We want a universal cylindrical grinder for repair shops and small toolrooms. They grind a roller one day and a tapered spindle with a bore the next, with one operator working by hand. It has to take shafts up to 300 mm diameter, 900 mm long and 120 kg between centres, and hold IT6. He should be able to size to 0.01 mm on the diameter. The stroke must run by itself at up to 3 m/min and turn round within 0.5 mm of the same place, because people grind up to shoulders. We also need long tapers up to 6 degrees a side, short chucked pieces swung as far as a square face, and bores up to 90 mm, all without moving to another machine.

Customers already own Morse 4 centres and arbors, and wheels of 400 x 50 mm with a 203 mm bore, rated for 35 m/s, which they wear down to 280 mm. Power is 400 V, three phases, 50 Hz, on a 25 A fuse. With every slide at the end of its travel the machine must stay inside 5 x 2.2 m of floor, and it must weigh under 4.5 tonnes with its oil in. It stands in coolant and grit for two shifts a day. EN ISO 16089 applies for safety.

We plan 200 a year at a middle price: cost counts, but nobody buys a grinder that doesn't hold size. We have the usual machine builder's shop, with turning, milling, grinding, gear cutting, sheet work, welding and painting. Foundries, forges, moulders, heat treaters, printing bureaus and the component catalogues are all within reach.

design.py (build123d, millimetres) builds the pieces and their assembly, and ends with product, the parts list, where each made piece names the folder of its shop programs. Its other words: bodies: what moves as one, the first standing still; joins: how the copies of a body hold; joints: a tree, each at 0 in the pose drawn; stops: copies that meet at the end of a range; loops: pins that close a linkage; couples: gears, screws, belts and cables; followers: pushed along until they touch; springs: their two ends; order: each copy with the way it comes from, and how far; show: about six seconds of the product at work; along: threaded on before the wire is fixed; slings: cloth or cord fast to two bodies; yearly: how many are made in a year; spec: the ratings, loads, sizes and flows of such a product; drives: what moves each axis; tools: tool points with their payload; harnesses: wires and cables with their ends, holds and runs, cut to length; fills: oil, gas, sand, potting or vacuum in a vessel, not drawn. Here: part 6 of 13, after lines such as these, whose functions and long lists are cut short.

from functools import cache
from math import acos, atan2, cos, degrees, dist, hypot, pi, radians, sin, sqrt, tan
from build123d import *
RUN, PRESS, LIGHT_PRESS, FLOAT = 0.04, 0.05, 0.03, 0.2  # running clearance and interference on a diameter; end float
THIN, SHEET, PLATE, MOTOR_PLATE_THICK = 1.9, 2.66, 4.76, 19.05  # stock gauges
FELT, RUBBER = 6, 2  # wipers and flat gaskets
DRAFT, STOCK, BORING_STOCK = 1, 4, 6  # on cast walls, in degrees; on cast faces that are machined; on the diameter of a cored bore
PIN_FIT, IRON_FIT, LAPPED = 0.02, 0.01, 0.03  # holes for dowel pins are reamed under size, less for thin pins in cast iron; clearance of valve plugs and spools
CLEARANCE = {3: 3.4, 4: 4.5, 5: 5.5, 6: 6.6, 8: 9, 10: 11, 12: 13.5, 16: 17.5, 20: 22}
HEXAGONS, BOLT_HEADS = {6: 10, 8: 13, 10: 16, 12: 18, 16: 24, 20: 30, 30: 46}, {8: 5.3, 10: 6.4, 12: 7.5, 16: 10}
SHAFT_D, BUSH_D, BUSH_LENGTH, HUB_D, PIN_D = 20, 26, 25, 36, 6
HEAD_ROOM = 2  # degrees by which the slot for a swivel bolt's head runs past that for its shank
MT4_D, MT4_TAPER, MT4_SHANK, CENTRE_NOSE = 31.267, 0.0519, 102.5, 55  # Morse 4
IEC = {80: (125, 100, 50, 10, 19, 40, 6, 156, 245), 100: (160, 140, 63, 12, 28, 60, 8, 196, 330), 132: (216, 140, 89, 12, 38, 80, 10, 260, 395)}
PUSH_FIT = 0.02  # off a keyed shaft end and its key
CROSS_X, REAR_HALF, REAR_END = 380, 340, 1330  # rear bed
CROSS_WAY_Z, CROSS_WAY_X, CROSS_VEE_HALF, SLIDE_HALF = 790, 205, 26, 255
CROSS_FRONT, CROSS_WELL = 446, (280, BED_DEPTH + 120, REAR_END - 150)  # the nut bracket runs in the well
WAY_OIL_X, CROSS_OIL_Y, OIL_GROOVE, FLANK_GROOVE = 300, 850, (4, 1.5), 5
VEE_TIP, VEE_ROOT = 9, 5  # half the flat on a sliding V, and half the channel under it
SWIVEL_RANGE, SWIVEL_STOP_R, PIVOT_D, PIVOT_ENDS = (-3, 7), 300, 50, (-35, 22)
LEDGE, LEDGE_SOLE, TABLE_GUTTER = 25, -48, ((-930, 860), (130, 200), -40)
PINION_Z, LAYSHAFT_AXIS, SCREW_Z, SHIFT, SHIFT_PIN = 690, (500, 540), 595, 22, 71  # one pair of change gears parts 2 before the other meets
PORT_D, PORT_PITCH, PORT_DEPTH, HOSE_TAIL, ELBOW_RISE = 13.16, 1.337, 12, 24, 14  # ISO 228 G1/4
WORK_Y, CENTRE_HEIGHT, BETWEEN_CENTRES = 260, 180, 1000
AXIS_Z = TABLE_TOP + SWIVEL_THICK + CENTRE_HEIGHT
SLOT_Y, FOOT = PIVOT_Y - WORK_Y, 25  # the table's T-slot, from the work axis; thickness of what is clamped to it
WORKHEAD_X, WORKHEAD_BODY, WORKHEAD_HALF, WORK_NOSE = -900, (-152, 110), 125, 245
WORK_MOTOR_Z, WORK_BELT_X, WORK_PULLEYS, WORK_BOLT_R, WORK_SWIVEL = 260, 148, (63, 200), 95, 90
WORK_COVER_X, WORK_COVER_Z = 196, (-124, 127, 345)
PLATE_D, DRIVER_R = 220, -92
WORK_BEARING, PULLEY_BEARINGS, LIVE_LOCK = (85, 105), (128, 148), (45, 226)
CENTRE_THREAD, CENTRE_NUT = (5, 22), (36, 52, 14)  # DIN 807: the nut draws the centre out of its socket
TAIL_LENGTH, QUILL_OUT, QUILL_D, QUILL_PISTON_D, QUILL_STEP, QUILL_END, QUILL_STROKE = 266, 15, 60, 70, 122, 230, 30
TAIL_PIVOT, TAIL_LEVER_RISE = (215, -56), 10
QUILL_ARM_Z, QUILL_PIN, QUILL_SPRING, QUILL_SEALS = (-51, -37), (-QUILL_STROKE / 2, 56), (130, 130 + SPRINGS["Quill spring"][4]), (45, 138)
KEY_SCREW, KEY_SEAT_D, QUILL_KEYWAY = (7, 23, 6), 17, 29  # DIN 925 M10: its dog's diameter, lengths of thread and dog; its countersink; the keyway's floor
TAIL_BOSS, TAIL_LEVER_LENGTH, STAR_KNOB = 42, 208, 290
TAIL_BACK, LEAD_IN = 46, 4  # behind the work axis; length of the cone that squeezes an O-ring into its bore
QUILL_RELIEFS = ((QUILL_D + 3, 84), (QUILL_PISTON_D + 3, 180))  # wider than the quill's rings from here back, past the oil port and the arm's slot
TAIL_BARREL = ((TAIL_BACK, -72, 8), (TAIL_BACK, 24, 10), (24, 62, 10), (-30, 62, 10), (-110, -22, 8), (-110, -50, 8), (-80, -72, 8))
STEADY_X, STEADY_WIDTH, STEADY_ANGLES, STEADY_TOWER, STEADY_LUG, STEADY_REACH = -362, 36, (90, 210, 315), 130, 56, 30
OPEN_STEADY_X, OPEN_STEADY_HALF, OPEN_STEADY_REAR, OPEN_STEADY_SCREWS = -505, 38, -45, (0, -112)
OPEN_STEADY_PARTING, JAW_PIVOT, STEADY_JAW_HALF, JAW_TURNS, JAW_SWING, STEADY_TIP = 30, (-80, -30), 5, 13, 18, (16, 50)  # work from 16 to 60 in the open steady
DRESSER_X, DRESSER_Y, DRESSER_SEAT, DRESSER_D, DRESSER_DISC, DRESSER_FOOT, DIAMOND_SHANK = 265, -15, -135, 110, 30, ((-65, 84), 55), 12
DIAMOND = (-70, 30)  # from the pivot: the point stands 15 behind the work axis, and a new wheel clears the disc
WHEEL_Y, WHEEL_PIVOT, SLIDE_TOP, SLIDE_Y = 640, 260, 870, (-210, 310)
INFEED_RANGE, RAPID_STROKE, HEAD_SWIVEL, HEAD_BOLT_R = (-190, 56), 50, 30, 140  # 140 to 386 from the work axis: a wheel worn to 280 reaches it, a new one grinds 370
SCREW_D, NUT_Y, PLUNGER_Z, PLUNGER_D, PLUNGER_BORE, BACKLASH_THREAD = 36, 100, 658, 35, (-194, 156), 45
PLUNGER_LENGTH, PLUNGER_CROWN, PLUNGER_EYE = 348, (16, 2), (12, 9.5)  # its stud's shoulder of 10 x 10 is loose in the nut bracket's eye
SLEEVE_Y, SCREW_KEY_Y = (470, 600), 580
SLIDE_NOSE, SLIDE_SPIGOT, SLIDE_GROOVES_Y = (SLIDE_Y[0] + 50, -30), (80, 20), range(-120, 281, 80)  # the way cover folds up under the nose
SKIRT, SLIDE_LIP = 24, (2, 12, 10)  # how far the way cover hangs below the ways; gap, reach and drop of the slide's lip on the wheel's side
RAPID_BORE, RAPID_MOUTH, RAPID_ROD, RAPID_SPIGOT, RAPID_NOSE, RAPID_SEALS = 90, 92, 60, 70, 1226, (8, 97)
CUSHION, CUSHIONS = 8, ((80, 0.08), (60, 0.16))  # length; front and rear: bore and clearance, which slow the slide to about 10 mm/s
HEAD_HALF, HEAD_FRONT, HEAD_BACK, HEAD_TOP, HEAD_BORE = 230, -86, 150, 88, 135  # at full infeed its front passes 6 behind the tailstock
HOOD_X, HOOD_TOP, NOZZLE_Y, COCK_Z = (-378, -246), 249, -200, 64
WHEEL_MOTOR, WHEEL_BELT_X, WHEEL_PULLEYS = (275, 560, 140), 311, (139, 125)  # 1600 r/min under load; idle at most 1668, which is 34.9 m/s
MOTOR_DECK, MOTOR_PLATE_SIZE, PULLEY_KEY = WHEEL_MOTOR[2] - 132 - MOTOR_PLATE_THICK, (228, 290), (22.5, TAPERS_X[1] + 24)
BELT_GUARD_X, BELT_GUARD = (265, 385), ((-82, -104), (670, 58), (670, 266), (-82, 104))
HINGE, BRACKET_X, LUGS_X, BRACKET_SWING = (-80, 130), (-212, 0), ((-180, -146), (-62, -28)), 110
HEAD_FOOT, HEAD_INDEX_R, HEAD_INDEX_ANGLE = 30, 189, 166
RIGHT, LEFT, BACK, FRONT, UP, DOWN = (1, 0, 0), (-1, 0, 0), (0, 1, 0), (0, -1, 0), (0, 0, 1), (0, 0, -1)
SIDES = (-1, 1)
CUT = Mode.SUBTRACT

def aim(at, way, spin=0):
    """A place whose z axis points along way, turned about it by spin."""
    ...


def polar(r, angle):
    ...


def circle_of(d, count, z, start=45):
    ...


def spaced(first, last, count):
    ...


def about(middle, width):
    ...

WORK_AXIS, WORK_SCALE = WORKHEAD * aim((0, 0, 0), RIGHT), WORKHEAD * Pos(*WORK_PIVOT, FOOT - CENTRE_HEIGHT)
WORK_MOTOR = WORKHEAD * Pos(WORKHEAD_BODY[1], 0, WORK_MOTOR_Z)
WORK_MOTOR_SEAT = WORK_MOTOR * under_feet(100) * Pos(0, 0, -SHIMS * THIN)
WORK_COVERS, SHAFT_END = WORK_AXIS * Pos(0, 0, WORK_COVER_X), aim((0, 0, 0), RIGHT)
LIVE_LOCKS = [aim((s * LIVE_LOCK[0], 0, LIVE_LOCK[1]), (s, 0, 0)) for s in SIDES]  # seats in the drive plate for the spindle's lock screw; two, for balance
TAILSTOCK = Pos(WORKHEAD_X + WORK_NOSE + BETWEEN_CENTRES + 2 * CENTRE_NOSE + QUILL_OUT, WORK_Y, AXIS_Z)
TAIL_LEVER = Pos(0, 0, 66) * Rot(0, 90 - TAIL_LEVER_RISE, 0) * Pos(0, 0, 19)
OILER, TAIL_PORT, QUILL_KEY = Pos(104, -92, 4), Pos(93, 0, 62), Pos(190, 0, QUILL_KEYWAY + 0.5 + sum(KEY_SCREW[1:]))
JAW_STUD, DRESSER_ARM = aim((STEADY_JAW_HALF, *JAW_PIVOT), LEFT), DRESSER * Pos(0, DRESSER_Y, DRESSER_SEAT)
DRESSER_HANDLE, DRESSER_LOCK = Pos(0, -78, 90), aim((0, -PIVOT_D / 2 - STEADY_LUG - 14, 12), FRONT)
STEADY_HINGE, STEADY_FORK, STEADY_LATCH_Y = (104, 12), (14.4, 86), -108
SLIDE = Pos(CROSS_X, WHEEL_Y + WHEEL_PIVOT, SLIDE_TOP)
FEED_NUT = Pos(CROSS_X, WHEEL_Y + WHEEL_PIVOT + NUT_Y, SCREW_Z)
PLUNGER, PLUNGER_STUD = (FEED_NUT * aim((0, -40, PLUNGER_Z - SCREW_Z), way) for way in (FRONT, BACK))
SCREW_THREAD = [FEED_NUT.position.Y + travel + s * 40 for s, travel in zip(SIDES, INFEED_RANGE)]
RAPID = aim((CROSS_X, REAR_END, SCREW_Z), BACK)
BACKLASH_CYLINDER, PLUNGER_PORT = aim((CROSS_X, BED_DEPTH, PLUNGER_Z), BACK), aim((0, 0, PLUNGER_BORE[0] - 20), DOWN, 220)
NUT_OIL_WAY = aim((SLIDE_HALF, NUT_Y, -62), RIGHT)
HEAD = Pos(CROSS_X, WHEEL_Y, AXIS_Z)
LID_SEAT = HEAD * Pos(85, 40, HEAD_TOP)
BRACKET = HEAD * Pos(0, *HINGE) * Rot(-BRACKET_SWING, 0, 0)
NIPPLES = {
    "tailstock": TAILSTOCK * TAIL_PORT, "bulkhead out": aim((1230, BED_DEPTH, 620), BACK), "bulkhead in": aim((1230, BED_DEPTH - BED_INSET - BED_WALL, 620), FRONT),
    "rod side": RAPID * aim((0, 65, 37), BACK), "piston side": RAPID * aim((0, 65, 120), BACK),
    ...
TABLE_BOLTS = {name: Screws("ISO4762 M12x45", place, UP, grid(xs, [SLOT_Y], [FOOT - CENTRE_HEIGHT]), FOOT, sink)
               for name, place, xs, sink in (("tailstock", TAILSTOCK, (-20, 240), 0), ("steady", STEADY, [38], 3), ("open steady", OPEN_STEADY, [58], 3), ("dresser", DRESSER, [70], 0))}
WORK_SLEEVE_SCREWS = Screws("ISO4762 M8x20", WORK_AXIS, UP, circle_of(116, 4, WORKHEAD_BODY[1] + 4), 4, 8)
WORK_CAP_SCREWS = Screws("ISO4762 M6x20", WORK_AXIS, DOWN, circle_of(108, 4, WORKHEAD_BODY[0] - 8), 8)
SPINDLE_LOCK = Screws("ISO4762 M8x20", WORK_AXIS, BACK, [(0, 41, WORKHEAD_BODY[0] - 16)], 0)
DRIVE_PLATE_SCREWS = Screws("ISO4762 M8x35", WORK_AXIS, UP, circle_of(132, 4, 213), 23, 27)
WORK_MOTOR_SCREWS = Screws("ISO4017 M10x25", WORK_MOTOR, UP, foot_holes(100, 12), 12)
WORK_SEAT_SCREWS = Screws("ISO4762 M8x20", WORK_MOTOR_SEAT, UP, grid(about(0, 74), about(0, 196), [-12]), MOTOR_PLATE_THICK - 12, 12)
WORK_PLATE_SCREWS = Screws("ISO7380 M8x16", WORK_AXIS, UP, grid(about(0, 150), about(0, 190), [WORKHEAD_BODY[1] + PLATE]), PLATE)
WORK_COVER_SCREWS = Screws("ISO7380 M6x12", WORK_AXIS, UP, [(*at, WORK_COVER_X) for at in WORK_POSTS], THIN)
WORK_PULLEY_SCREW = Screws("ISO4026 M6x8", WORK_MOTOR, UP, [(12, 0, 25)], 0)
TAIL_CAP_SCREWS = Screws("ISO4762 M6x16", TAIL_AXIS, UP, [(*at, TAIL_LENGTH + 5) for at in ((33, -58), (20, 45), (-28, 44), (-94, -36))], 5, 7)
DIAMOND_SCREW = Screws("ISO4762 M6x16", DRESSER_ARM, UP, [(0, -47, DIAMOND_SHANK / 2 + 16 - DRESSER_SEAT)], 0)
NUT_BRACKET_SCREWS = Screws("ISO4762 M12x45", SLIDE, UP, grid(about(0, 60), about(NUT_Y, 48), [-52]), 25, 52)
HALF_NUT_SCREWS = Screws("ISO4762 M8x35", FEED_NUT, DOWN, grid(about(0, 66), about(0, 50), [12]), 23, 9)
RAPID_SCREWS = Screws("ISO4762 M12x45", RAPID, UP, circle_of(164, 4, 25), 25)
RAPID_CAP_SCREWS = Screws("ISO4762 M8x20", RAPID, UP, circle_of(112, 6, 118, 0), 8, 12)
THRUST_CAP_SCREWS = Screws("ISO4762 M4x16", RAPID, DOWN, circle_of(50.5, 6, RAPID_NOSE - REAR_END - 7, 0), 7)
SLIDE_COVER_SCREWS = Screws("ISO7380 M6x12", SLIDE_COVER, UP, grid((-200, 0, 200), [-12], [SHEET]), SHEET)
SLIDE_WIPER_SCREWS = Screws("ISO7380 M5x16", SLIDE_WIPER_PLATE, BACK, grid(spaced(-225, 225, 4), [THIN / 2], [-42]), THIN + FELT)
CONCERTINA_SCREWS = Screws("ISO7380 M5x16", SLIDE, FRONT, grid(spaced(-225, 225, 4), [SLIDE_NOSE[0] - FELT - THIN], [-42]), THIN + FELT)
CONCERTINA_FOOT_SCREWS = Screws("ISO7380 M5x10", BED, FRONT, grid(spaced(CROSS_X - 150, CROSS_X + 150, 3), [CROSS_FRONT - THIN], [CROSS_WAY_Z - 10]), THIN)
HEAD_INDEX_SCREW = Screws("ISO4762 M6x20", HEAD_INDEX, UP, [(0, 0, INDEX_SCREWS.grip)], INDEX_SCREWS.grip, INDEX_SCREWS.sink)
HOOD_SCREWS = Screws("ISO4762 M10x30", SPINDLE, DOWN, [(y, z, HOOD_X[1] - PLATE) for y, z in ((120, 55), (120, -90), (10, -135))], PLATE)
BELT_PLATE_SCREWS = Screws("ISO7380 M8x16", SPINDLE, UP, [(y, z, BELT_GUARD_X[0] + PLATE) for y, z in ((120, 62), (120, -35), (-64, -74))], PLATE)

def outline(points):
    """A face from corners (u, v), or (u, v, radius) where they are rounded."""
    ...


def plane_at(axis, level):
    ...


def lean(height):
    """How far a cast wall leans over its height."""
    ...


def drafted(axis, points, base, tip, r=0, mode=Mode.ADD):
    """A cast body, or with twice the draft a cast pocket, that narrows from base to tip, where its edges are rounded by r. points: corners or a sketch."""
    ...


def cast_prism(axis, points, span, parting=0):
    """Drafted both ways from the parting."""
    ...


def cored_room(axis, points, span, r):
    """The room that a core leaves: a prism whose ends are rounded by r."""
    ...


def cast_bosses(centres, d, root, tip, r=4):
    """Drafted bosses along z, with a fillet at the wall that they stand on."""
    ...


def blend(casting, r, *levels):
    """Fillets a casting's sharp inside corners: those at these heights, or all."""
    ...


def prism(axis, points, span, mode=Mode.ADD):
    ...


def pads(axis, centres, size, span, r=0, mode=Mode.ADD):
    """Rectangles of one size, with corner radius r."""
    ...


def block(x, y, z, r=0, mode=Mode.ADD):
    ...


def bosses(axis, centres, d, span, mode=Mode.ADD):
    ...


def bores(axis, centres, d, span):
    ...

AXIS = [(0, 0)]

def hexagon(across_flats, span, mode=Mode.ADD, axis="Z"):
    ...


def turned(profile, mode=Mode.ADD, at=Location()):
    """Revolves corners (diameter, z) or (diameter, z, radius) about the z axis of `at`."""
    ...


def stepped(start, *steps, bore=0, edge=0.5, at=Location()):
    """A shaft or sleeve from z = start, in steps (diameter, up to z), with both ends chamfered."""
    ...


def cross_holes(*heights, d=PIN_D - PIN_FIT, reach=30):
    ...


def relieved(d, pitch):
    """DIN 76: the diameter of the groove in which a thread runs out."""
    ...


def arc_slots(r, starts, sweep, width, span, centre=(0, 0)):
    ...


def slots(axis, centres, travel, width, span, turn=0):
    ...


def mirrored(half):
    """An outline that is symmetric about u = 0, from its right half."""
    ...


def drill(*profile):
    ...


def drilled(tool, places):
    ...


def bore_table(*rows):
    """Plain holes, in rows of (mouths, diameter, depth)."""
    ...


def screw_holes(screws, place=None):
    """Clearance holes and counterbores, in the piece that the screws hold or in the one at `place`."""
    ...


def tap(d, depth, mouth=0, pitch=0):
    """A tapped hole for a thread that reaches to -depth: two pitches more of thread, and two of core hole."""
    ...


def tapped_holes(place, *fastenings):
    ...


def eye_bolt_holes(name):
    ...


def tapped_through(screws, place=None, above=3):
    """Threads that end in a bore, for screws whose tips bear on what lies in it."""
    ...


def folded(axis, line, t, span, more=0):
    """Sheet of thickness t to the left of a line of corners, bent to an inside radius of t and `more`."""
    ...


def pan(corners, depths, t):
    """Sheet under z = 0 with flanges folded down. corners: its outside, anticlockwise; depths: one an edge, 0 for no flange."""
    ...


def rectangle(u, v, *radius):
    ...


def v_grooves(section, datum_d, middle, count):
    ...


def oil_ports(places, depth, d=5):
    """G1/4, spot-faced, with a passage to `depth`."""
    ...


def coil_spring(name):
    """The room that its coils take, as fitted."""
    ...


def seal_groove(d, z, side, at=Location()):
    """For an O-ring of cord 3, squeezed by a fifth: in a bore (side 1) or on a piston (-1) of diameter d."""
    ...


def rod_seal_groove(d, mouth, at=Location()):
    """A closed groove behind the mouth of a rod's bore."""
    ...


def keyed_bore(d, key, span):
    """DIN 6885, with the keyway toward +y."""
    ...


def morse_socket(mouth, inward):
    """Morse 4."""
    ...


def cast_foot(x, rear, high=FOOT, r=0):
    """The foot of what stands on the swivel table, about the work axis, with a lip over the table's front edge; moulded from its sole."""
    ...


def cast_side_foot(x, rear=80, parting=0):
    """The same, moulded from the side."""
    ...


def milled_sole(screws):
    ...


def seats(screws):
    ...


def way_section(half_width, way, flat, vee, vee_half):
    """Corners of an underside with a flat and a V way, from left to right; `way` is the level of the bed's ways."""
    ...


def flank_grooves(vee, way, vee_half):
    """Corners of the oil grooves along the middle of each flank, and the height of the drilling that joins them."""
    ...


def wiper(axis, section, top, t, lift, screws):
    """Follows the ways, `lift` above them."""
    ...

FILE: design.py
def make_work_spindle():
    """Its lock screw holds it still for work between dead centres. Moved to the drive plate, the screw makes it turn,
    with a chuck on a Morse 4 flange that a draw bar holds in its socket."""
    end, rear = WORKHEAD_BODY[0] - 24, -WORK_BEARING[1] - 20
    with BuildPart() as spindle:
        stepped(end, (46, -140), (50, rear - 1), (relieved(50, 1.5), rear + 3), (50, WORK_BEARING[1]), (58, WORK_NOSE), bore=20, edge=1)
        turned([(51, -WORK_BEARING[1] - 2), (49, 2 - WORK_BEARING[1]), (49, WORK_BEARING[0] - 2), (51, WORK_BEARING[0] + 2)], CUT)  # relieved between the bearings
        morse_socket(WORK_NOSE, -1)
        drilled(drill((8.2, -16), (8.2, -SPINDLE_LOCK.length), (0.2, -SPINDLE_LOCK.length - 2.4)), SPINDLE_LOCK.local + LIVE_LOCKS)
    return spindle.part


def make_pulley_sleeve():
    """Carries the drive pulley, so that the belt's pull stays off the spindle."""
    face = WORKHEAD_BODY[1]
    with BuildPart() as sleeve:
        stepped(WORK_BEARING[1], (90 - RUN, face), (136, face + 12), (80, PULLEY_BEARINGS[0]), (70, PULLEY_BEARINGS[1] + 17),
                (relieved(70, 2), PULLEY_BEARINGS[1] + 21), (70, PULLEY_BEARINGS[1] + 34), bore=60)
        bores("Z", AXIS, 80, (WORK_BEARING[1], face - 2))
        screw_holes(WORK_SLEEVE_SCREWS)
    return sleeve.part


def make_spindle_end_cap():
    face = WORKHEAD_BODY[0]
    with BuildPart() as cap:
        stepped(face - 24, (76, face - 8), (124, face), (90 - RUN, face + 8), bore=47)
        screw_holes(WORK_CAP_SCREWS)
        tapped_through(SPINDLE_LOCK)
    return cap.part


def make_work_pulley():
    seat = PULLEY_BEARINGS[0]
    with BuildPart() as pulley:
        stepped(seat - 4, (WORK_PULLEYS[1] + 4, 172), (156, 190), bore=102)
        bores("Z", AXIS, 110, (seat, 190))
        v_grooves("SPZ", WORK_PULLEYS[1], WORK_BELT_X, 3)
        tapped_holes(WORK_AXIS, DRIVE_PLATE_SCREWS)
    return pulley.part


def make_drive_plate():
    spigot, face = PULLEY_BEARINGS[1] + 20, WORK_NOSE - 5
    with BuildPart() as plate:
        stepped(spigot, (110 - RUN, 190), (156, 212), (PLATE_D, face), bore=59, edge=1)
        bores("Z", AXIS, 98, (spigot, 190))
        bores("Z", AXIS, 72, (190, 198))  # for the seal that keeps coolant from the bearings
        screw_holes(DRIVE_PLATE_SCREWS)
        bores("Z", [(0, DRIVER_R)], 12, (212, face))
        drilled(drill((14.5, PLATE_D / 2), (14.5, 0), (SPINDLE_LOCK.d, 0), (SPINDLE_LOCK.d, -SPINDLE_LOCK.length)), LIVE_LOCKS)
        drilled(drill((20, 0), (20, -18), (0.2, -24)), [aim((*polar(94, angle), 212), DOWN) for angle in about(270, 36)])  # they balance the driver pin
    return plate.part


def make_driver_pin():
    with BuildPart() as pin:
        stepped(-18, (12, -3), (relieved(12, 1.75), 0), (14, 85), edge=1)
        hexagon(19, (0, 10))
    return pin.part


def make_centre():
    """Morse 4, 60 degrees."""
    with BuildPart() as centre:
        d = MT4_D + 5 * MT4_TAPER
        turned([(0, -MT4_SHANK), (MT4_D - MT4_TAPER * MT4_SHANK, -MT4_SHANK), (d, 5), (d, CENTRE_NOSE - (d - 0.6) / 2 / tan(radians(30))), (0.6, CENTRE_NOSE), (0, CENTRE_NOSE)])
        bosses("Z", AXIS, CENTRE_NUT[0], CENTRE_THREAD)
    return centre.part


def make_work_motor_seat():
    """Shuts the core opening."""
    with BuildPart() as seat:
        block(about(0, 170), about(0, 220), (-MOTOR_PLATE_THICK, 0), 6)
        screw_holes(WORK_SEAT_SCREWS)
        tapped_holes(WORK_MOTOR_SEAT, WORK_MOTOR_SCREWS)
    return seat.part


def make_motor_shim():
    """Slips under a foot of the work motor, past its slackened bolts; a pair takes up 0.4 percent of the belts' length."""
    with BuildPart() as shim:
        block(about(0, 170), (-30, 16), (0, THIN), 3)
        slots("Z", [(x, -15) for x in about(0, IEC[100][1])], 30, CLEARANCE[10], (0, THIN), 90)
    return shim.part


def make_work_motor_pulley():
    with BuildPart() as pulley:
        stepped(2, (WORK_PULLEYS[0] + 4, 60))
        v_grooves("SPZ", WORK_PULLEYS[0], WORK_BELT_X - WORKHEAD_BODY[1], 3)
        keyed_bore(28, 8, (0, 60))
        tapped_through(WORK_PULLEY_SCREW, WORK_MOTOR * SHAFT_END, 20)
    return pulley.part


def make_work_guard_plate():
    (low, _, high), gap = WORK_COVER_Z, THIN + 0.5
    with BuildPart() as plate:
        block(about(0, 2 * (WORKHEAD_HALF - gap)), (low + gap, high - gap), (WORKHEAD_BODY[1], WORKHEAD_BODY[1] + PLATE), 4)
        bores("Z", AXIS, 140, (0, WORK_COVER_X))
        bores("Z", [(0, WORK_MOTOR_Z)], 84, (0, WORK_COVER_X))
        screw_holes(WORK_PLATE_SCREWS)
    return plate.part


def post(d, length, thread):
    """Welded to a guard's back plate, tapped for its cover."""
    with BuildPart() as rod:
        stepped(-length, (d, 0))
        drilled(tap(thread, 16), [Location()])
    return rod.part


def make_work_guard_post():
    return post(12, WORK_COVER_X - THIN - WORKHEAD_BODY[1] - PLATE, 6)


def work_cover(span):
    depth = WORK_COVER_X - WORKHEAD_BODY[1] - 1
    with BuildPart() as cover:
        pan(rectangle(about(0, 2 * WORKHEAD_HALF), WORK_COVER_Z[::2]), [depth] * 4, THIN)
        block(about(0, 4 * WORKHEAD_HALF), span, (-depth, 0), mode=Mode.INTERSECT)
        bores("Z", AXIS, 160, (-THIN, 0))
        screw_holes(WORK_COVER_SCREWS, WORK_COVERS)
    return cover.part


def make_lower_work_cover():
    return work_cover((WORK_COVER_Z[0], WORK_COVER_Z[1] - 0.5))


def make_upper_work_cover():
    return work_cover((WORK_COVER_Z[1] + 0.5, WORK_COVER_Z[2]))


# ---------------------------------------------------------------- Tailstock, steadies, dresser


def tailstock_rooms(sole, mode):
    """The quill's bore as cast, the room under the barrel, and that for the lever's arm and its pin, open to the rear."""
    (x, y), end = TAIL_PIVOT, TAIL_LENGTH + 20
    for d, start in ((QUILL_D, -10), (QUILL_PISTON_D, QUILL_STEP)):
        bosses("X", AXIS, d - BORING_STOCK, (start, end), mode)
    add(cored_room("Z", rectangle((22, 198), (-92, TAIL_BACK - 16), 15), (sole, -68), 6), mode=mode)
    block((x - 31, end), (y - 20, 18), (QUILL_ARM_Z[0] - 3, QUILL_ARM_Z[1] + FLOAT), 6, mode)
    block((x - 25, end), (-8, 10), (QUILL_ARM_Z[1], -24), 6, mode)


def tailstock_casting():
    foot, slope = FOOT - CENTRE_HEIGHT, lean(CENTRE_HEIGHT - FOOT)
    with BuildPart() as casting:
        prism("X", [(-120, foot), (TAIL_BACK + 11, foot), (TAIL_BACK + 11, 5), *TAIL_BARREL[2:4], (-120, -32.5)], (-10, TAIL_LENGTH + 10))
        drafted("Z", rectangle((-slope, TAIL_LENGTH + STOCK + slope), (-110 - slope, TAIL_BACK + slope), 8), foot, 70, mode=Mode.INTERSECT)
        prism("Y", [(220, foot), (220, -72, 8), (300, -72), (300, foot)], (-130, 80), CUT)
        cast_foot((-40, 255), 80, r=3)
        blend(casting, 5, foot)
        for (x, y), d, top in ((TAIL_PIVOT, 46, TAIL_BOSS), (tuple(OILER.position)[:2], 28, OILER.position.Z)):
            turned([(0, -24), (d + 2 * lean(top + 24), -24), (d, top), (0, top)], at=Pos(x, y, 0))
            turned([(0, top), (d - 1, top), (d + 1, top + 28), (0, top + 28)], CUT, Pos(x, y, 0))
        tailstock_rooms(-CENTRE_HEIGHT - 20, CUT)
    return casting.part


QUILL_BORE = [corner for d, (wide, start), mouth, end in zip((QUILL_PISTON_D, QUILL_D), QUILL_RELIEFS[::-1], (TAIL_LENGTH, QUILL_STEP), (QUILL_STEP, -10))
              for corner in ((wide, mouth), (wide, start), (d, start - LEAD_IN), (d, end))]


def make_tailstock_body():
    with BuildPart() as body:
        add(tailstock_casting())
        milled_sole(TABLE_BOLTS["tailstock"])
        split(bisect_by=plane_at("X", TAIL_LENGTH), keep=Keep.BOTTOM)
        drilled(drill(*QUILL_BORE), [SHAFT_END])
        bore_table(([Pos(*TAIL_PIVOT, TAIL_BOSS)], SHAFT_D, TAIL_BOSS - QUILL_ARM_Z[1]))
        drilled(drill((8, 0), (8, -10), (0.2, -12.3)), [OILER])
        drilled(drill((PORT_D, 0), (PORT_D, -PORT_DEPTH), (11.8, -PORT_DEPTH), (11.8, -34)), [TAIL_PORT])  # G1/4
        drilled(drill((KEY_SEAT_D + 1, 4), (10, 0), (10, -27)), [QUILL_KEY])
        tapped_holes(TAILSTOCK, TAIL_CAP_SCREWS)
    return body.part


def make_oiler():
    with BuildPart() as cup:
        turned([(0, -8), (8, -8), (8, 0), (24, 0), (24, 8), (14, 14), (10, 30, 3), (0, 30)])
    return cup.part


def make_quill_spring():
    return coil_spring("Quill spring")


def make_quill():
    """Oil on its step, or the lever's pin in its cross slot, draws it back against the spring."""
    with BuildPart() as quill:
        stepped(-QUILL_OUT, (QUILL_D - RUN, 60), (QUILL_D - 3, QUILL_STEP), (QUILL_PISTON_D - 2, QUILL_STEP + 6), (QUILL_PISTON_D - RUN, QUILL_END), edge=1)
        for d, z in zip((QUILL_D, QUILL_PISTON_D), QUILL_SEALS):
            seal_groove(d, z, -1)
        morse_socket(-QUILL_OUT, 1)
        slots("Y", [(0, QUILL_STEP - 2)], 6, 10.1, (QUILL_D / 2 - 2, 40), 90)  # leads the oil past the stop collar
        bores("Z", AXIS, 36, (QUILL_SPRING[0], QUILL_END))
        block((-35, 35), (-35, -25), about(TAIL_PIVOT[0] + QUILL_PIN[0], 12.1), mode=CUT)
        slots("Y", [(0, QUILL_KEY.position.X - QUILL_STROKE / 2)], QUILL_STROKE + 4, KEY_SCREW[0] + 0.1, (QUILL_KEYWAY, 40), 90)
    return quill.part


def make_quill_key():
    """Tightened on its head; its dog runs in the quill's keyway."""
    dog, threaded, reach = KEY_SCREW
    with BuildPart() as key:
        turned([(0, -threaded - reach), (dog, -threaded - reach), (dog, -threaded), (10, -threaded), (10, 0), (16, 3), (0, 3)])
        pads("Z", AXIS, (18, 1.6), (1, 3), mode=CUT)
    return key.part


def make_tailstock_cap():
    with BuildPart() as cap:
        prism("Z", TAIL_BARREL, (TAIL_LENGTH, TAIL_LENGTH + 12))
        stepped(QUILL_END + QUILL_STROKE, (QUILL_RELIEFS[1][0] - RUN, TAIL_LENGTH + 1), edge=0)
        bores("Z", AXIS, 16, (QUILL_END, STAR_KNOB))
        screw_holes(TAIL_CAP_SCREWS)
    return cap.part


def make_pressure_screw():
    """Sets the spring's force on the centre: 350 to 700 N at half the stroke. Work of 150 kg pushes the centre back with 430 N."""
    with BuildPart() as screw:
        stepped(QUILL_SPRING[1], (34, QUILL_SPRING[1] + 6), (16, STAR_KNOB), (relieved(12, 1.75), STAR_KNOB + 3), (12, STAR_KNOB + 18))
    return screw.part


def make_star_knob():
    with BuildPart() as knob:
        turned([(0, 0), (30, 0), (30, 10), (80, 10, 6), (80, 36, 9), (0, 36)])
        bores("Z", circle_of(96, 7, 0), 28, (0, 36))
        bores("Z", AXIS, 12, (0, 22))
    return knob.part


def make_lever_shaft():
    with BuildPart() as shaft:
        stepped(QUILL_ARM_Z[0] - 1, (SHAFT_D - RUN, TAIL_BOSS + 16))
        cross_holes(sum(QUILL_ARM_Z) / 2)
        bores("Y", [(0, TAIL_BOSS + 9)], PIN_D - PIN_FIT, (-30, 30))
    return shaft.part


def make_quill_arm():
    x, y = QUILL_PIN
    with BuildPart() as arm:
        prism("Z", [(-14, -4), (14, 4), (x + 10, y + 3), (x - 10, y - 3)], QUILL_ARM_Z)
        bosses("Z", AXIS, HUB_D, QUILL_ARM_Z)
        bosses("Z", [QUILL_PIN], 24, QUILL_ARM_Z)
        fillet([edge for edge in arm.edges().filter_by(Axis.Z) if 3 < edge.center().Y < y - 1], 7)
        bores("Z", AXIS, SHAFT_D, QUILL_ARM_Z)
        bores("Z", [QUILL_PIN], 12 - PIN_FIT, QUILL_ARM_Z)
        cross_holes(sum(QUILL_ARM_Z) / 2)
    return arm.part


def make_tail_lever_hub():
    with BuildPart() as hub:
        turned([(0, TAIL_BOSS + FLOAT), (42, TAIL_BOSS + FLOAT), (42, 82, 5), (0, 82)])
        bores("Z", AXIS, SHAFT_D, (TAIL_BOSS, TAIL_BOSS + 17))
        bores("Y", [(0, TAIL_BOSS + 9)], PIN_D - PIN_FIT, (-30, 30))
        drilled(drill((18, 10), (18, 0), (10, 0), (10, -15.5), (8.5, -15.5), (8.5, -18.5), (0.2, -20)), [TAIL_LEVER])
    return hub.part


def make_tail_lever():
    with BuildPart() as lever:
        stepped(-13, (10, -3), (relieved(10, 1.5), 0), (16, TAIL_LEVER_LENGTH), (relieved(12, 1.75), TAIL_LEVER_LENGTH + 3), (12, TAIL_LEVER_LENGTH + 20))
    return lever.part


def make_lever_grip():
    with BuildPart() as grip:
        turned([(0, 0), (22, 0), (34, 62, 8), (0, 62)])
        bores("Z", AXIS, 12, (0, 24))
    return grip.part


def steady_half(angles, keep, *webs):
    """Half the ring with its towers and webs, moulded from the side."""
    with BuildSketch() as side:
        Circle(95)
        for angle in angles:
            with PolarLocations(STEADY_TOWER - 30, 1, angle):
                RectangleRounded(60, 40, 4)
        add([outline(web) for web in webs])
        add(outline(rectangle((-200, 200), keep)), mode=Mode.INTERSECT)
        Circle(65, mode=CUT)
    cast_prism("X", side.sketch, about(0, STEADY_WIDTH))


def steady_bores(angles):
    drilled(drill((16, STEADY_TOWER + 1), (16, 60)), [aim((0, 0, 0), (0, *polar(1, a))) for a in angles])


def steady_base_casting():
    with BuildPart() as casting:
        steady_half(STEADY_ANGLES[1:], (-CENTRE_HEIGHT, 3), rectangle((-122, 116), (-26, 10), 6), [(-60, -60), (-85, FOOT - CENTRE_HEIGHT), (70, FOOT - CENTRE_HEIGHT), (77.5, -102), (55, -60)])
        cast_side_foot((-28, 56))
        blend(casting, 2.5, FOOT - CENTRE_HEIGHT + 3)
        cast_prism("X", rectangle(about(STEADY_HINGE[0], 22), (-19, 23), 10), about(0, 20))
    return casting.part


def make_steady_base():
    with BuildPart() as base:
        add(steady_base_casting())
        milled_sole(TABLE_BOLTS["steady"])
        with BuildPart(mode=CUT):  # the joint face, round the hinge's tongue
            block((-30, 30), (-130, 130), (0, 30))
            block(about(0, 14), about(STEADY_HINGE[0], 21), (0, 30), mode=CUT)
        steady_bores(STEADY_ANGLES[1:])
        bores("X", [STEADY_HINGE], 8 - PIN_FIT, about(0, STEADY_WIDTH))
        drilled(tap(10, 14), [Pos(0, STEADY_LATCH_Y, 0)])
    return base.part


def steady_cap_casting():
    """Its heel is rounded about the pin: it opens by about 100 degrees, and then lies back on the base."""
    (y, z), heel = STEADY_HINGE, STEADY_HINGE[1] - 1
    with BuildPart() as casting:
        steady_half(STEADY_ANGLES[:1], (-3, 200), [(-122, -10), (-122, STEADY_LUG + 2, 4), (-60, STEADY_LUG + 2), (60, 28), (y + heel, 28, 10), (y + heel, z - heel, heel), (y - 2, z - heel), (y - 13, -10)])
    return casting.part


def make_steady_cap():
    with BuildPart() as cap:
        add(steady_cap_casting())
        split(bisect_by=Plane.XY)
        block(about(0, STEADY_FORK[0]), (STEADY_FORK[1], 140), (0, 60), mode=CUT)
        steady_bores(STEADY_ANGLES[:1])
        bores("X", [STEADY_HINGE], 8, about(0, STEADY_WIDTH))
        drilled(drill((22, STEADY_LUG + 3), (22, STEADY_LUG), (CLEARANCE[10], STEADY_LUG), (CLEARANCE[10], 0)), [Pos(0, STEADY_LATCH_Y, 0)])
    return cap.part


def make_steady_screw():
    with BuildPart() as screw:
        stepped(38, (8.025, 50), (12, 56), (16, STEADY_TOWER + 20), (34, STEADY_TOWER + 36), edge=1)
    return screw.part


def make_steady_tip():
    with BuildPart() as tip:
        stepped(STEADY_TIP[0], (13, STEADY_TIP[1]), edge=1)
        bores("Z", AXIS, 8, (37, STEADY_TIP[1]))
    return tip.part


def make_steady_knob():
    with BuildPart() as knob:
        turned([(0, -STEADY_LUG - 14), (10, -STEADY_LUG - 14), (10, 0), (20, 0), (20, 12), (36, 14, 2), (36, 26, 4), (0, 26)])
        bores("Z", circle_of(44, 6, 0), 14, (10, 26))
    return knob.part


def open_steady_casting():
    """A box that is open to the left and toward the work, moulded from the side."""
    foot, front, floor = FOOT - CENTRE_HEIGHT, -STEADY_TOWER, OPEN_STEADY_HALF - 12
    with BuildPart() as casting:
        cast_side_foot((-46, 80), parting=OPEN_STEADY_PARTING)
        cast_prism("X", [(front, foot), (10, foot), (10, foot + 26, 12), (OPEN_STEADY_REAR, -105, 40), (OPEN_STEADY_REAR, 34, 6), (front, 34, 6)], about(0, 2 * OPEN_STEADY_HALF), OPEN_STEADY_PARTING)
        blend(casting, 2.5, foot + 2.5)
        drafted("X", [(front + 24, foot + 8, 8), (40, foot + 8, 8), (40, -18, 8), (OPEN_STEADY_REAR - 12, -18, 4), (OPEN_STEADY_REAR - 12, 22, 8), (front + 24, 22, 8)],
                -OPEN_STEADY_HALF - 1, floor, 4, CUT)
        turned([(0, 0), (26, 0), (27, STEADY_JAW_HALF - floor, 3), (34, STEADY_JAW_HALF - floor), (34, -floor), (0, -floor)], at=JAW_STUD)
    return casting.part


def make_open_steady():
    """Backs slender work against the wheel: one screw bears on it from the front, the other lifts the jaw under it."""
    with BuildPart() as steady:
        add(open_steady_casting())
        milled_sole(TABLE_BOLTS["open steady"])
        bores("Y", [(0, z) for z in OPEN_STEADY_SCREWS], 16, (-STEADY_TOWER - 1, -100))
        bores("Y", AXIS, CLEARANCE[16], (-70, 0))
        drilled(tap(8, 12), [JAW_STUD])
    return steady.part


def make_steady_jaw():
    """A bell crank; its weight keeps its heel on the lower screw's tip."""
    (y, z), heel = JAW_PIVOT, OPEN_STEADY_SCREWS[1] - 20
    with BuildPart() as jaw:
        prism("X", [(y - 13, z + 12, 10), (y + 8, z + 12, 10), (y + 24, z - 8, 10), (-12, z - 8, 10), (-4, -STEADY_REACH, 2), (8, -STEADY_REACH, 2), (14 - STEADY_REACH, heel, 6),
                    (-STEADY_REACH, heel, 2), (-STEADY_REACH, z - 40, 10), (y - 13, z - 10, 10)], about(0, 2 * STEADY_JAW_HALF - FLOAT))
        bores("X", [JAW_PIVOT], 10, about(0, 2 * STEADY_JAW_HALF))
    return jaw.part


def dresser_casting(stock):
    with BuildPart() as casting:
        cast_foot(*DRESSER_FOOT, r=3)
        cast_bosses([(0, DRESSER_Y)], DRESSER_D - 2 * lean(stock), FOOT - CENTRE_HEIGHT, DRESSER_SEAT + stock)
    return casting.part


def make_dresser_stand():
    with BuildPart() as stand:
        add(dresser_casting(0))
        milled_sole(TABLE_BOLTS["dresser"])
        bores("Z", [(0, DRESSER_Y)], PIVOT_D, (DRESSER_SEAT + PIVOT_ENDS[0], DRESSER_SEAT))
    return stand.part


def dresser_arm_casting():
    """About its pivot: a disc, a cranked column and the post for the diamond."""
    with BuildPart() as casting:
        turned([(0, -STOCK), (DRESSER_D + 2 * lean(DRESSER_DISC), -STOCK), (DRESSER_D, DRESSER_DISC, 4), (0, DRESSER_DISC)])
        drafted("Z", rectangle(about(0, 52), (-92, -21), 10), -STOCK, DRESSER_HANDLE.position.Z, 5)
        drafted("Z", rectangle(about(0, 24), (-62, -32), 4), -STOCK, 18 - DRESSER_SEAT, 3)
        blend(casting, 3)
    return casting.part


def make_dresser_arm():
    """Swings the diamond round the pivot to dress a radius; locked by its knob, it dresses the wheel's rim or side."""
    with BuildPart() as arm:
        add(dresser_arm_casting())
        split(bisect_by=Plane.XY)
        bores("Z", AXIS, PIVOT_D, (0, PIVOT_ENDS[1] + 1))
        bores("Y", [(0, -DRESSER_SEAT)], DIAMOND_SHANK, (-70, -25))
        drilled(drill((CLEARANCE[10], 0), (CLEARANCE[10], -45), (10, -45), (10, -72)), [DRESSER_LOCK])
        drilled(tap(8, 9), [DRESSER_HANDLE])
        tapped_through(DIAMOND_SCREW)
    return arm.part


def make_diamond_holder():
    tail, tip = DIAMOND
    with BuildPart() as holder:
        turned([(0, tail), (DIAMOND_SHANK - PUSH_FIT, tail, 1), (DIAMOND_SHANK - PUSH_FIT, tip - 9), (2, tip), (0, tip)])
    return holder.part


# ---------------------------------------------------------------- Cross slide and its feed


SLIDE_WAYS = (CROSS_WAY_Z - SLIDE_TOP, about(CROSS_WAY_X, 70), -CROSS_WAY_X, CROSS_VEE_HALF)
SLIDE_SOLE, (SLIDE_FLANK_GROOVES, SLIDE_FLANK_LINK) = way_section((-SLIDE_HALF, SLIDE_HALF), *SLIDE_WAYS), flank_grooves(-CROSS_WAY_X, SLIDE_WAYS[0], CROSS_VEE_HALF)
SLIDE_X = (-SLIDE_HALF - SLIDE_LIP[1], SLIDE_HALF)
DRIP_LIP = [(SLIDE_X[0], SLIDE_WAYS[0] - SLIDE_LIP[2]), *((-SLIDE_HALF - SLIDE_LIP[0], z) for z in (SLIDE_WAYS[0] - SLIDE_LIP[2], SLIDE_SOLE[0][1]))]  # overhangs the deck beside the V way
SLIDE_SECTION = [(SLIDE_X[0] + 5, 0), (SLIDE_X[0], -5), *DRIP_LIP, *SLIDE_SOLE[1:], (SLIDE_HALF, -5), (SLIDE_HALF - 5, 0)]


SLIDE_OPENINGS = (rectangle(about(0, 170), (-125, 45), 20), rectangle(about(0, 280), (155, 265), 20))


def slide_core():
    """The slide is a box; posts round the swivel bolts and the nut bracket's screws join its two decks."""
    room = (-54, -28)
    with BuildPart() as core:
        add(cored_room("Z", rectangle(about(0, 420), (-137, 277), 12), room, 5))
        arc_slots(HEAD_BOLT_R, (-HEAD_SWIVEL, 180 - HEAD_SWIVEL), 2 * HEAD_SWIVEL, 48, room)
        pads("Z", [(s * 32, NUT_Y) for s in SIDES], (38, 84), room, 16, CUT)
        for opening in SLIDE_OPENINGS:
            drafted("Z", opening, room[0] + 1, 1.5 * SLIDE_WAYS[0])
    return core.part

def make_cross_slide():
    way, under = SLIDE_WAYS[0], SLIDE_SOLE[0][1]
    groove, reach = (way, way + OIL_GROOVE[1]), HEAD_SWIVEL + HEAD_ROOM
    with BuildPart() as slide:
        prism("Y", SLIDE_SECTION, SLIDE_Y)
        bosses("Z", AXIS, SLIDE_SPIGOT[0] - RUN, (0, SLIDE_SPIGOT[1]))
        block(SLIDE_X, (SLIDE_Y[1] - LEDGE, SLIDE_Y[1]), (-10, 0), mode=CUT)
        block(SLIDE_X, (SLIDE_Y[0], SLIDE_NOSE[0]), (2 * way, SLIDE_NOSE[1]), mode=CUT)
        add(slide_core(), mode=CUT)
        arc_slots(HEAD_BOLT_R, (-HEAD_SWIVEL, 180 - HEAD_SWIVEL), 2 * HEAD_SWIVEL, 16.2, (under, 0))
        arc_slots(HEAD_BOLT_R, (-reach, 180 - reach), 2 * reach, HEXAGONS[16] + 1, (under, -28))  # keeps the bolts' heads from turning
        # Oil grooves, and the drillings that lead from them to the half nut
        block(about(CROSS_WAY_X, OIL_GROOVE[0]), (SLIDE_GROOVES_Y[0], SLIDE_GROOVES_Y[-1]), groove, mode=CUT)
        pads("Z", [(CROSS_WAY_X, y) for y in SLIDE_GROOVES_Y], (50, OIL_GROOVE[0]), groove, 1.6, CUT)
        for along in SLIDE_FLANK_GROOVES:
            prism("Y", along, (SLIDE_GROOVES_Y[0], SLIDE_GROOVES_Y[-1]), CUT)
        bores("X", [(NUT_Y, SLIDE_FLANK_LINK)], 4, about(-CROSS_WAY_X, CROSS_VEE_HALF + VEE_TIP))
        bores(NUT_OIL_WAY, AXIS, 6, (-SLIDE_HALF - 4, 0))
        bores("Z", [(0, NUT_Y), (CROSS_WAY_X, NUT_Y)], 3, (way, NUT_OIL_WAY.position.Z))
        eye_bolt_holes("Cross slide")
        screw_holes(NUT_BRACKET_SCREWS)
        tapped_holes(SLIDE, SLIDE_COVER_SCREWS, SLIDE_WIPER_SCREWS, CONCERTINA_SCREWS, HEAD_INDEX_SCREW)
    return slide.part


def make_slide_wiper():
    return wiper("Y", way_section((-250, 250), *SLIDE_WAYS), SLIDE_NOSE[1] - 2, FELT, 0, SLIDE_WIPER_SCREWS)


def make_slide_wiper_plate():
    return wiper("Y", way_section((-250, 250), *SLIDE_WAYS), SLIDE_NOSE[1] - 2, THIN, 2, SLIDE_WIPER_SCREWS)


def make_concertina():
    """Pleated cloth over the cross ways, between a frame on the bed and one on the slide. Its skirts hang down past both edges of the deck."""
    front, rear, way = CROSS_FRONT - SLIDE.position.Y, SLIDE_NOSE[0] - FELT, SLIDE_WAYS[0]
    pleats = [(y, 2 if k % 2 else 26) for k, y in enumerate(spaced(front - 0.5, rear - THIN + 0.5, 21))]
    hem, frame = way - SKIRT, about(0, 2 * (SLIDE_HALF + 30))
    with BuildPart() as cover:
        for cloth, mode in ((2, Mode.ADD), (0, CUT)):
            with BuildPart(mode=mode):
                prism("X", [(pleats[0][0], hem), *((y, way + rise + cloth) for y, rise in pleats), (pleats[-1][0], hem)], frame)
                prism("Z", mirrored([(SLIDE_HALF + rise + cloth, y) for y, rise in pleats]), (hem, 0), Mode.INTERSECT)
        block(frame, (front - THIN, front), (hem, way + 30))
        prism("Y", mirrored([(SLIDE_HALF + 2, way + 3), (SLIDE_HALF + 2, hem), (frame[1], hem), (frame[1], SLIDE_NOSE[1] - 2)]), (rear - THIN, rear))
        for s in SIDES:  # rims that shut in the felt wiper's ends, and seat the frame on the slide
            block(sorted((s * (SLIDE_HALF - 4.5), s * (SLIDE_HALF + 2))), (rear - THIN, SLIDE_NOSE[0]), (way + 3, SLIDE_NOSE[1] - 2))
        screw_holes(CONCERTINA_SCREWS)
        screw_holes(CONCERTINA_FOOT_SCREWS, SLIDE)
    return cover.part


def make_slide_cover():
    half = SLIDE_HALF + SLIDE_LIP[1] + 6
    with BuildPart() as cover:
        folded("Y", [(half, -85), (half, SHEET), (-half, SHEET), (-half, -85)], SHEET, (-24, 270))
        screw_holes(SLIDE_COVER_SCREWS)
    return cover.part


def make_nut_bracket():
    with BuildPart() as bracket:
        block(about(0, 90), about(0, 80), (35, CROSS_WAY_Z + 3 - SCREW_Z))
        slots("Z", [(7, 0)], 14, 8, (CROSS_WAY_Z - SCREW_Z, CROSS_WAY_Z + 3 - SCREW_Z))  # oil to the nut
        bores("Z", [(14, 0)], 6, (35, CROSS_WAY_Z - SCREW_Z))
        drilled(drill((20, 80), (20, PLUNGER_EYE[1]), PLUNGER_EYE, (PLUNGER_EYE[0], 0)), [FEED_NUT.inverse() * PLUNGER_STUD])
        tapped_holes(FEED_NUT, NUT_BRACKET_SCREWS, HALF_NUT_SCREWS)
    return bracket.part


def make_half_nut():
    with BuildPart() as nut:
        block(about(0, 90), about(0, 80), (3, 35))
        bores("Y", AXIS, SCREW_D, (-40, 40))  # Tr36x4
        bores("Z", [(14, 0)], 4, (3, 35))
        screw_holes(HALF_NUT_SCREWS)
    return nut.part


def make_feed_screw():
    """z is the distance behind the bed's front face."""
    with BuildPart() as screw:
        stepped(SLEEVE_Y[1] - 50, (25 - RUN, SLEEVE_Y[1] + 60), (30, SCREW_THREAD[0] - 10), (46, SCREW_THREAD[0]), (30, SCREW_THREAD[0] + 8), (SCREW_D, SCREW_THREAD[1] - 8),
                (30, SCREW_THREAD[1]), (46, SCREW_THREAD[1] + 10), (26, RAPID_NOSE), (20, RAPID_NOSE + 36), edge=1)
        cross_holes(SCREW_KEY_Y, d=8 - PIN_FIT)
    return screw.part


RAPID_FLANGE = rectangle(about(0, 146), about(0, 146), 15)


RAPID_CONE = ((RAPID_MOUTH, 104.5), (RAPID_BORE, 104.5 - LEAD_IN))


def make_rapid_cylinder():
    """Its mouth is wider than the piston's ring, which a cone then leads into the bore."""
    with BuildPart() as cylinder:
        stepped(-20, (RAPID_SPIGOT - RUN, 0), (132, 110))
        drafted("Z", RAPID_FLANGE, 0, RAPID_SCREWS.grip)
        drilled(drill((RAPID_MOUTH + 7, 110), (RAPID_MOUTH + 7, 107.6), (RAPID_MOUTH, 107.6), *RAPID_CONE, (RAPID_BORE, 20 + CUSHION),
                      (CUSHIONS[0][0], 20 + CUSHION), (CUSHIONS[0][0], 20), (RAPID_ROD, 20), (RAPID_ROD, -20)), [Location()])
        seal_groove(RAPID_ROD, RAPID_SEALS[0], 1)
        oil_ports([RAPID.inverse() * NIPPLES["rod side"]], 24, 6)
        screw_holes(RAPID_SCREWS)
        tapped_holes(RAPID, RAPID_CAP_SCREWS)
    return cylinder.part


def make_rapid_cylinder_cap():
    with BuildPart() as cap:
        stepped(105, (RAPID_MOUTH - RUN, 110), (132, 130))
        drilled(drill((8, 124), (8, 106 + CUSHION), (CUSHIONS[1][0], 106 + CUSHION), (CUSHIONS[1][0], 105)), [Location()])
        oil_ports([RAPID.inverse() * NIPPLES["piston side"]], 65, 7)
        screw_holes(RAPID_CAP_SCREWS)
    return cap.part


def make_rapid_piston():
    """Carries the feed screw's bearings, and so pushes screw, nut and slide together. At each end of the stroke a collar enters a recess and traps oil."""
    nose, d, (front, rear) = RAPID_NOSE - REAR_END, RAPID_BORE - RUN, (bore - gap for bore, gap in CUSHIONS)
    with BuildPart() as piston:
        stepped(nose, (RAPID_ROD - RUN, 20 + RAPID_STROKE), (front, 38 + RAPID_STROKE), (d, 105), (rear, 105 + CUSHION))
        turned([(RAPID_ROD - 3, nose), (RAPID_ROD, nose), (RAPID_ROD, nose + LEAD_IN)], CUT)
        seal_groove(RAPID_BORE, RAPID_SEALS[1], -1)
        drilled(drill((36, nose + 42), (36, nose + 24), (42, nose + 24), (42, nose)), [Location()])
        tapped_holes(RAPID, THRUST_CAP_SCREWS)
    return piston.part


def make_thrust_cap():
    nose = RAPID_NOSE - REAR_END
    with BuildPart() as cap:
        stepped(nose - 7, (RAPID_ROD - 1, nose), bore=37)
        screw_holes(THRUST_CAP_SCREWS)
    return cap.part


def make_backlash_cylinder():
    """Its plunger keeps the nut on one flank of the thread: 960 N at 10 bar, against 680 N of friction in the ways."""
    floor, mouth = PLUNGER_BORE
    with BuildPart() as cylinder:
        stepped(PLUNGER_PORT.position.Z, (42, -26), (BACKLASH_THREAD, -4), (relieved(BACKLASH_THREAD, 2), 0), (50, mouth))
        hexagon(55, (0, 14))
        bores("Z", AXIS, PLUNGER_D, (floor, mouth))
        rod_seal_groove(PLUNGER_D, mouth)
        oil_ports([PLUNGER_PORT], 20)
    return cylinder.part


def make_backlash_plunger():
    """Guided by its cylinder alone: the oil holds its crowned end against the nut bracket, and its stud leaves it free to shift 1 and tilt 1.5 degrees there."""
    d, (flat, crown) = PLUNGER_D - RUN, PLUNGER_CROWN
    with BuildPart() as plunger:
        turned([(0, 0), (flat, 0, 10), (d, crown), (d, PLUNGER_LENGTH - LEAD_IN), (d - 3, PLUNGER_LENGTH), (0, PLUNGER_LENGTH)])
        drilled(tap(8, 12), [PLUNGER.inverse() * PLUNGER_STUD])
    return plunger.part


# ---------------------------------------------------------------- Wheelhead


HEAD_SOLE, HEAD_TOE, DECK_REAR = SLIDE_TOP - AXIS_Z, -8, WHEEL_MOTOR[1] + 140  # the toe is set back, and clears the taper adjuster at full infeed
# Hollows in the sole, with their roofs
HEAD_HOLLOWS = [([(-80, 320, 12), (80, 320, 12), (80, 352, 12), (HEAD_HALF - 18, 442, 12), (HEAD_HALF - 18, DECK_REAR - 18, 12), (-6, DECK_REAR - 18, 12), (-80, 428, 12)], MOTOR_DECK - 24),
                *((rectangle((s * 30, s * 140), (HEAD_TOE + 18, HEAD_BACK - 18), 12), -125) for s in SIDES)]


def oil_chamber():
    """The core of the spindle's bath and bore, with a print over the lid's opening."""
    lid = (HEAD.inverse() * LID_SEAT).position
    with BuildPart() as core:
        add(cored_room("X", [(HEAD_FRONT + 16, 70, 10), (HEAD_BACK - 18, 70, 10), (HEAD_BACK - 18, -107, 10), (-44, -107, 10), (HEAD_FRONT + 16, -84, 10)], (-130, 130), 5))
        drafted("Z", rectangle(about(lid.X - 2, 82), about(lid.Y, 136), 15), 60, HEAD_TOP + 130)
        bosses("X", AXIS, HEAD_BORE - 2 * STOCK - 2, about(0, 2 * HEAD_HALF + 100))
    return core.part


def wheelhead_casting(stock):
    parting = HEAD_SOLE - STOCK
    with BuildPart() as casting:
        prism("X", [(HEAD_FRONT, HEAD_TOP, 6), (HEAD_BACK, HEAD_TOP, 6), (HEAD_BACK + 6, parting), (HEAD_TOE, parting), (HEAD_TOE, -208, 12), (-40, -176, 12), (-40, -130, 20), (HEAD_FRONT, -92, 12)], (-HEAD_HALF, HEAD_HALF))
        # Neck, motor deck and swivel foot
        drafted("Z", [(-100, HEAD_BACK - 10), (100, HEAD_BACK - 10), (100, 340, 20), (HEAD_HALF, 430, 20), (HEAD_HALF, DECK_REAR, 20), (-20, DECK_REAR, 20), (-100, 430, 20)], parting, MOTOR_DECK + stock)
        turned([(0, parting), (2 * HEAD_BOLT_R + 70, parting), (2 * HEAD_BOLT_R + 68, HEAD_SOLE + HEAD_FOOT, 4), (0, HEAD_SOLE + HEAD_FOOT)], at=Pos(0, WHEEL_PIVOT, 0))
        pads("X", [(220, -120)], (100, 110), (-101, 101), 25, CUT)
        for plan, roof in HEAD_HOLLOWS:
            add(cored_room("Z", plan, (parting - 10, roof), 6), mode=CUT)
        for span, eye in zip(LUGS_X, ((LUGS_X[0][0] - stock, LUGS_X[0][1]), (LUGS_X[1][0], LUGS_X[1][1] + stock))):
            prism("X", [(HEAD_FRONT, HEAD_TOP - 8), (HINGE[0] - 26, HINGE[1] - 15), (HINGE[0] + 26, HINGE[1] + 15), (-20, HEAD_TOP - 8)], span)
            bosses("X", [HINGE], 64, eye)
        rest = [tuple((HEAD.inverse() * BRACKET * Pos(0, y, 36)).position)[1:] for y in (-14, -30)]  # the raised bracket leans on it
        prism("X", [(HINGE[0] + 42, HEAD_TOP), *rest, (HINGE[0] + 66, rest[1][1], 6), (HINGE[0] + 84, HEAD_TOP)], (LUGS_X[1][1] + STOCK + 2, BRACKET_X[1]))
        bosses("X", seats(HOOD_SCREWS), 30, (HOOD_X[1] - stock, -HEAD_HALF))
        bosses("X", seats(BELT_PLATE_SCREWS), 26, (HEAD_HALF, BELT_GUARD_X[0] + stock))
        bosses("X", AXIS, 168, about(0, 2 * (HEAD_HALF + stock)))
        add(oil_chamber(), mode=CUT)
    return casting.part
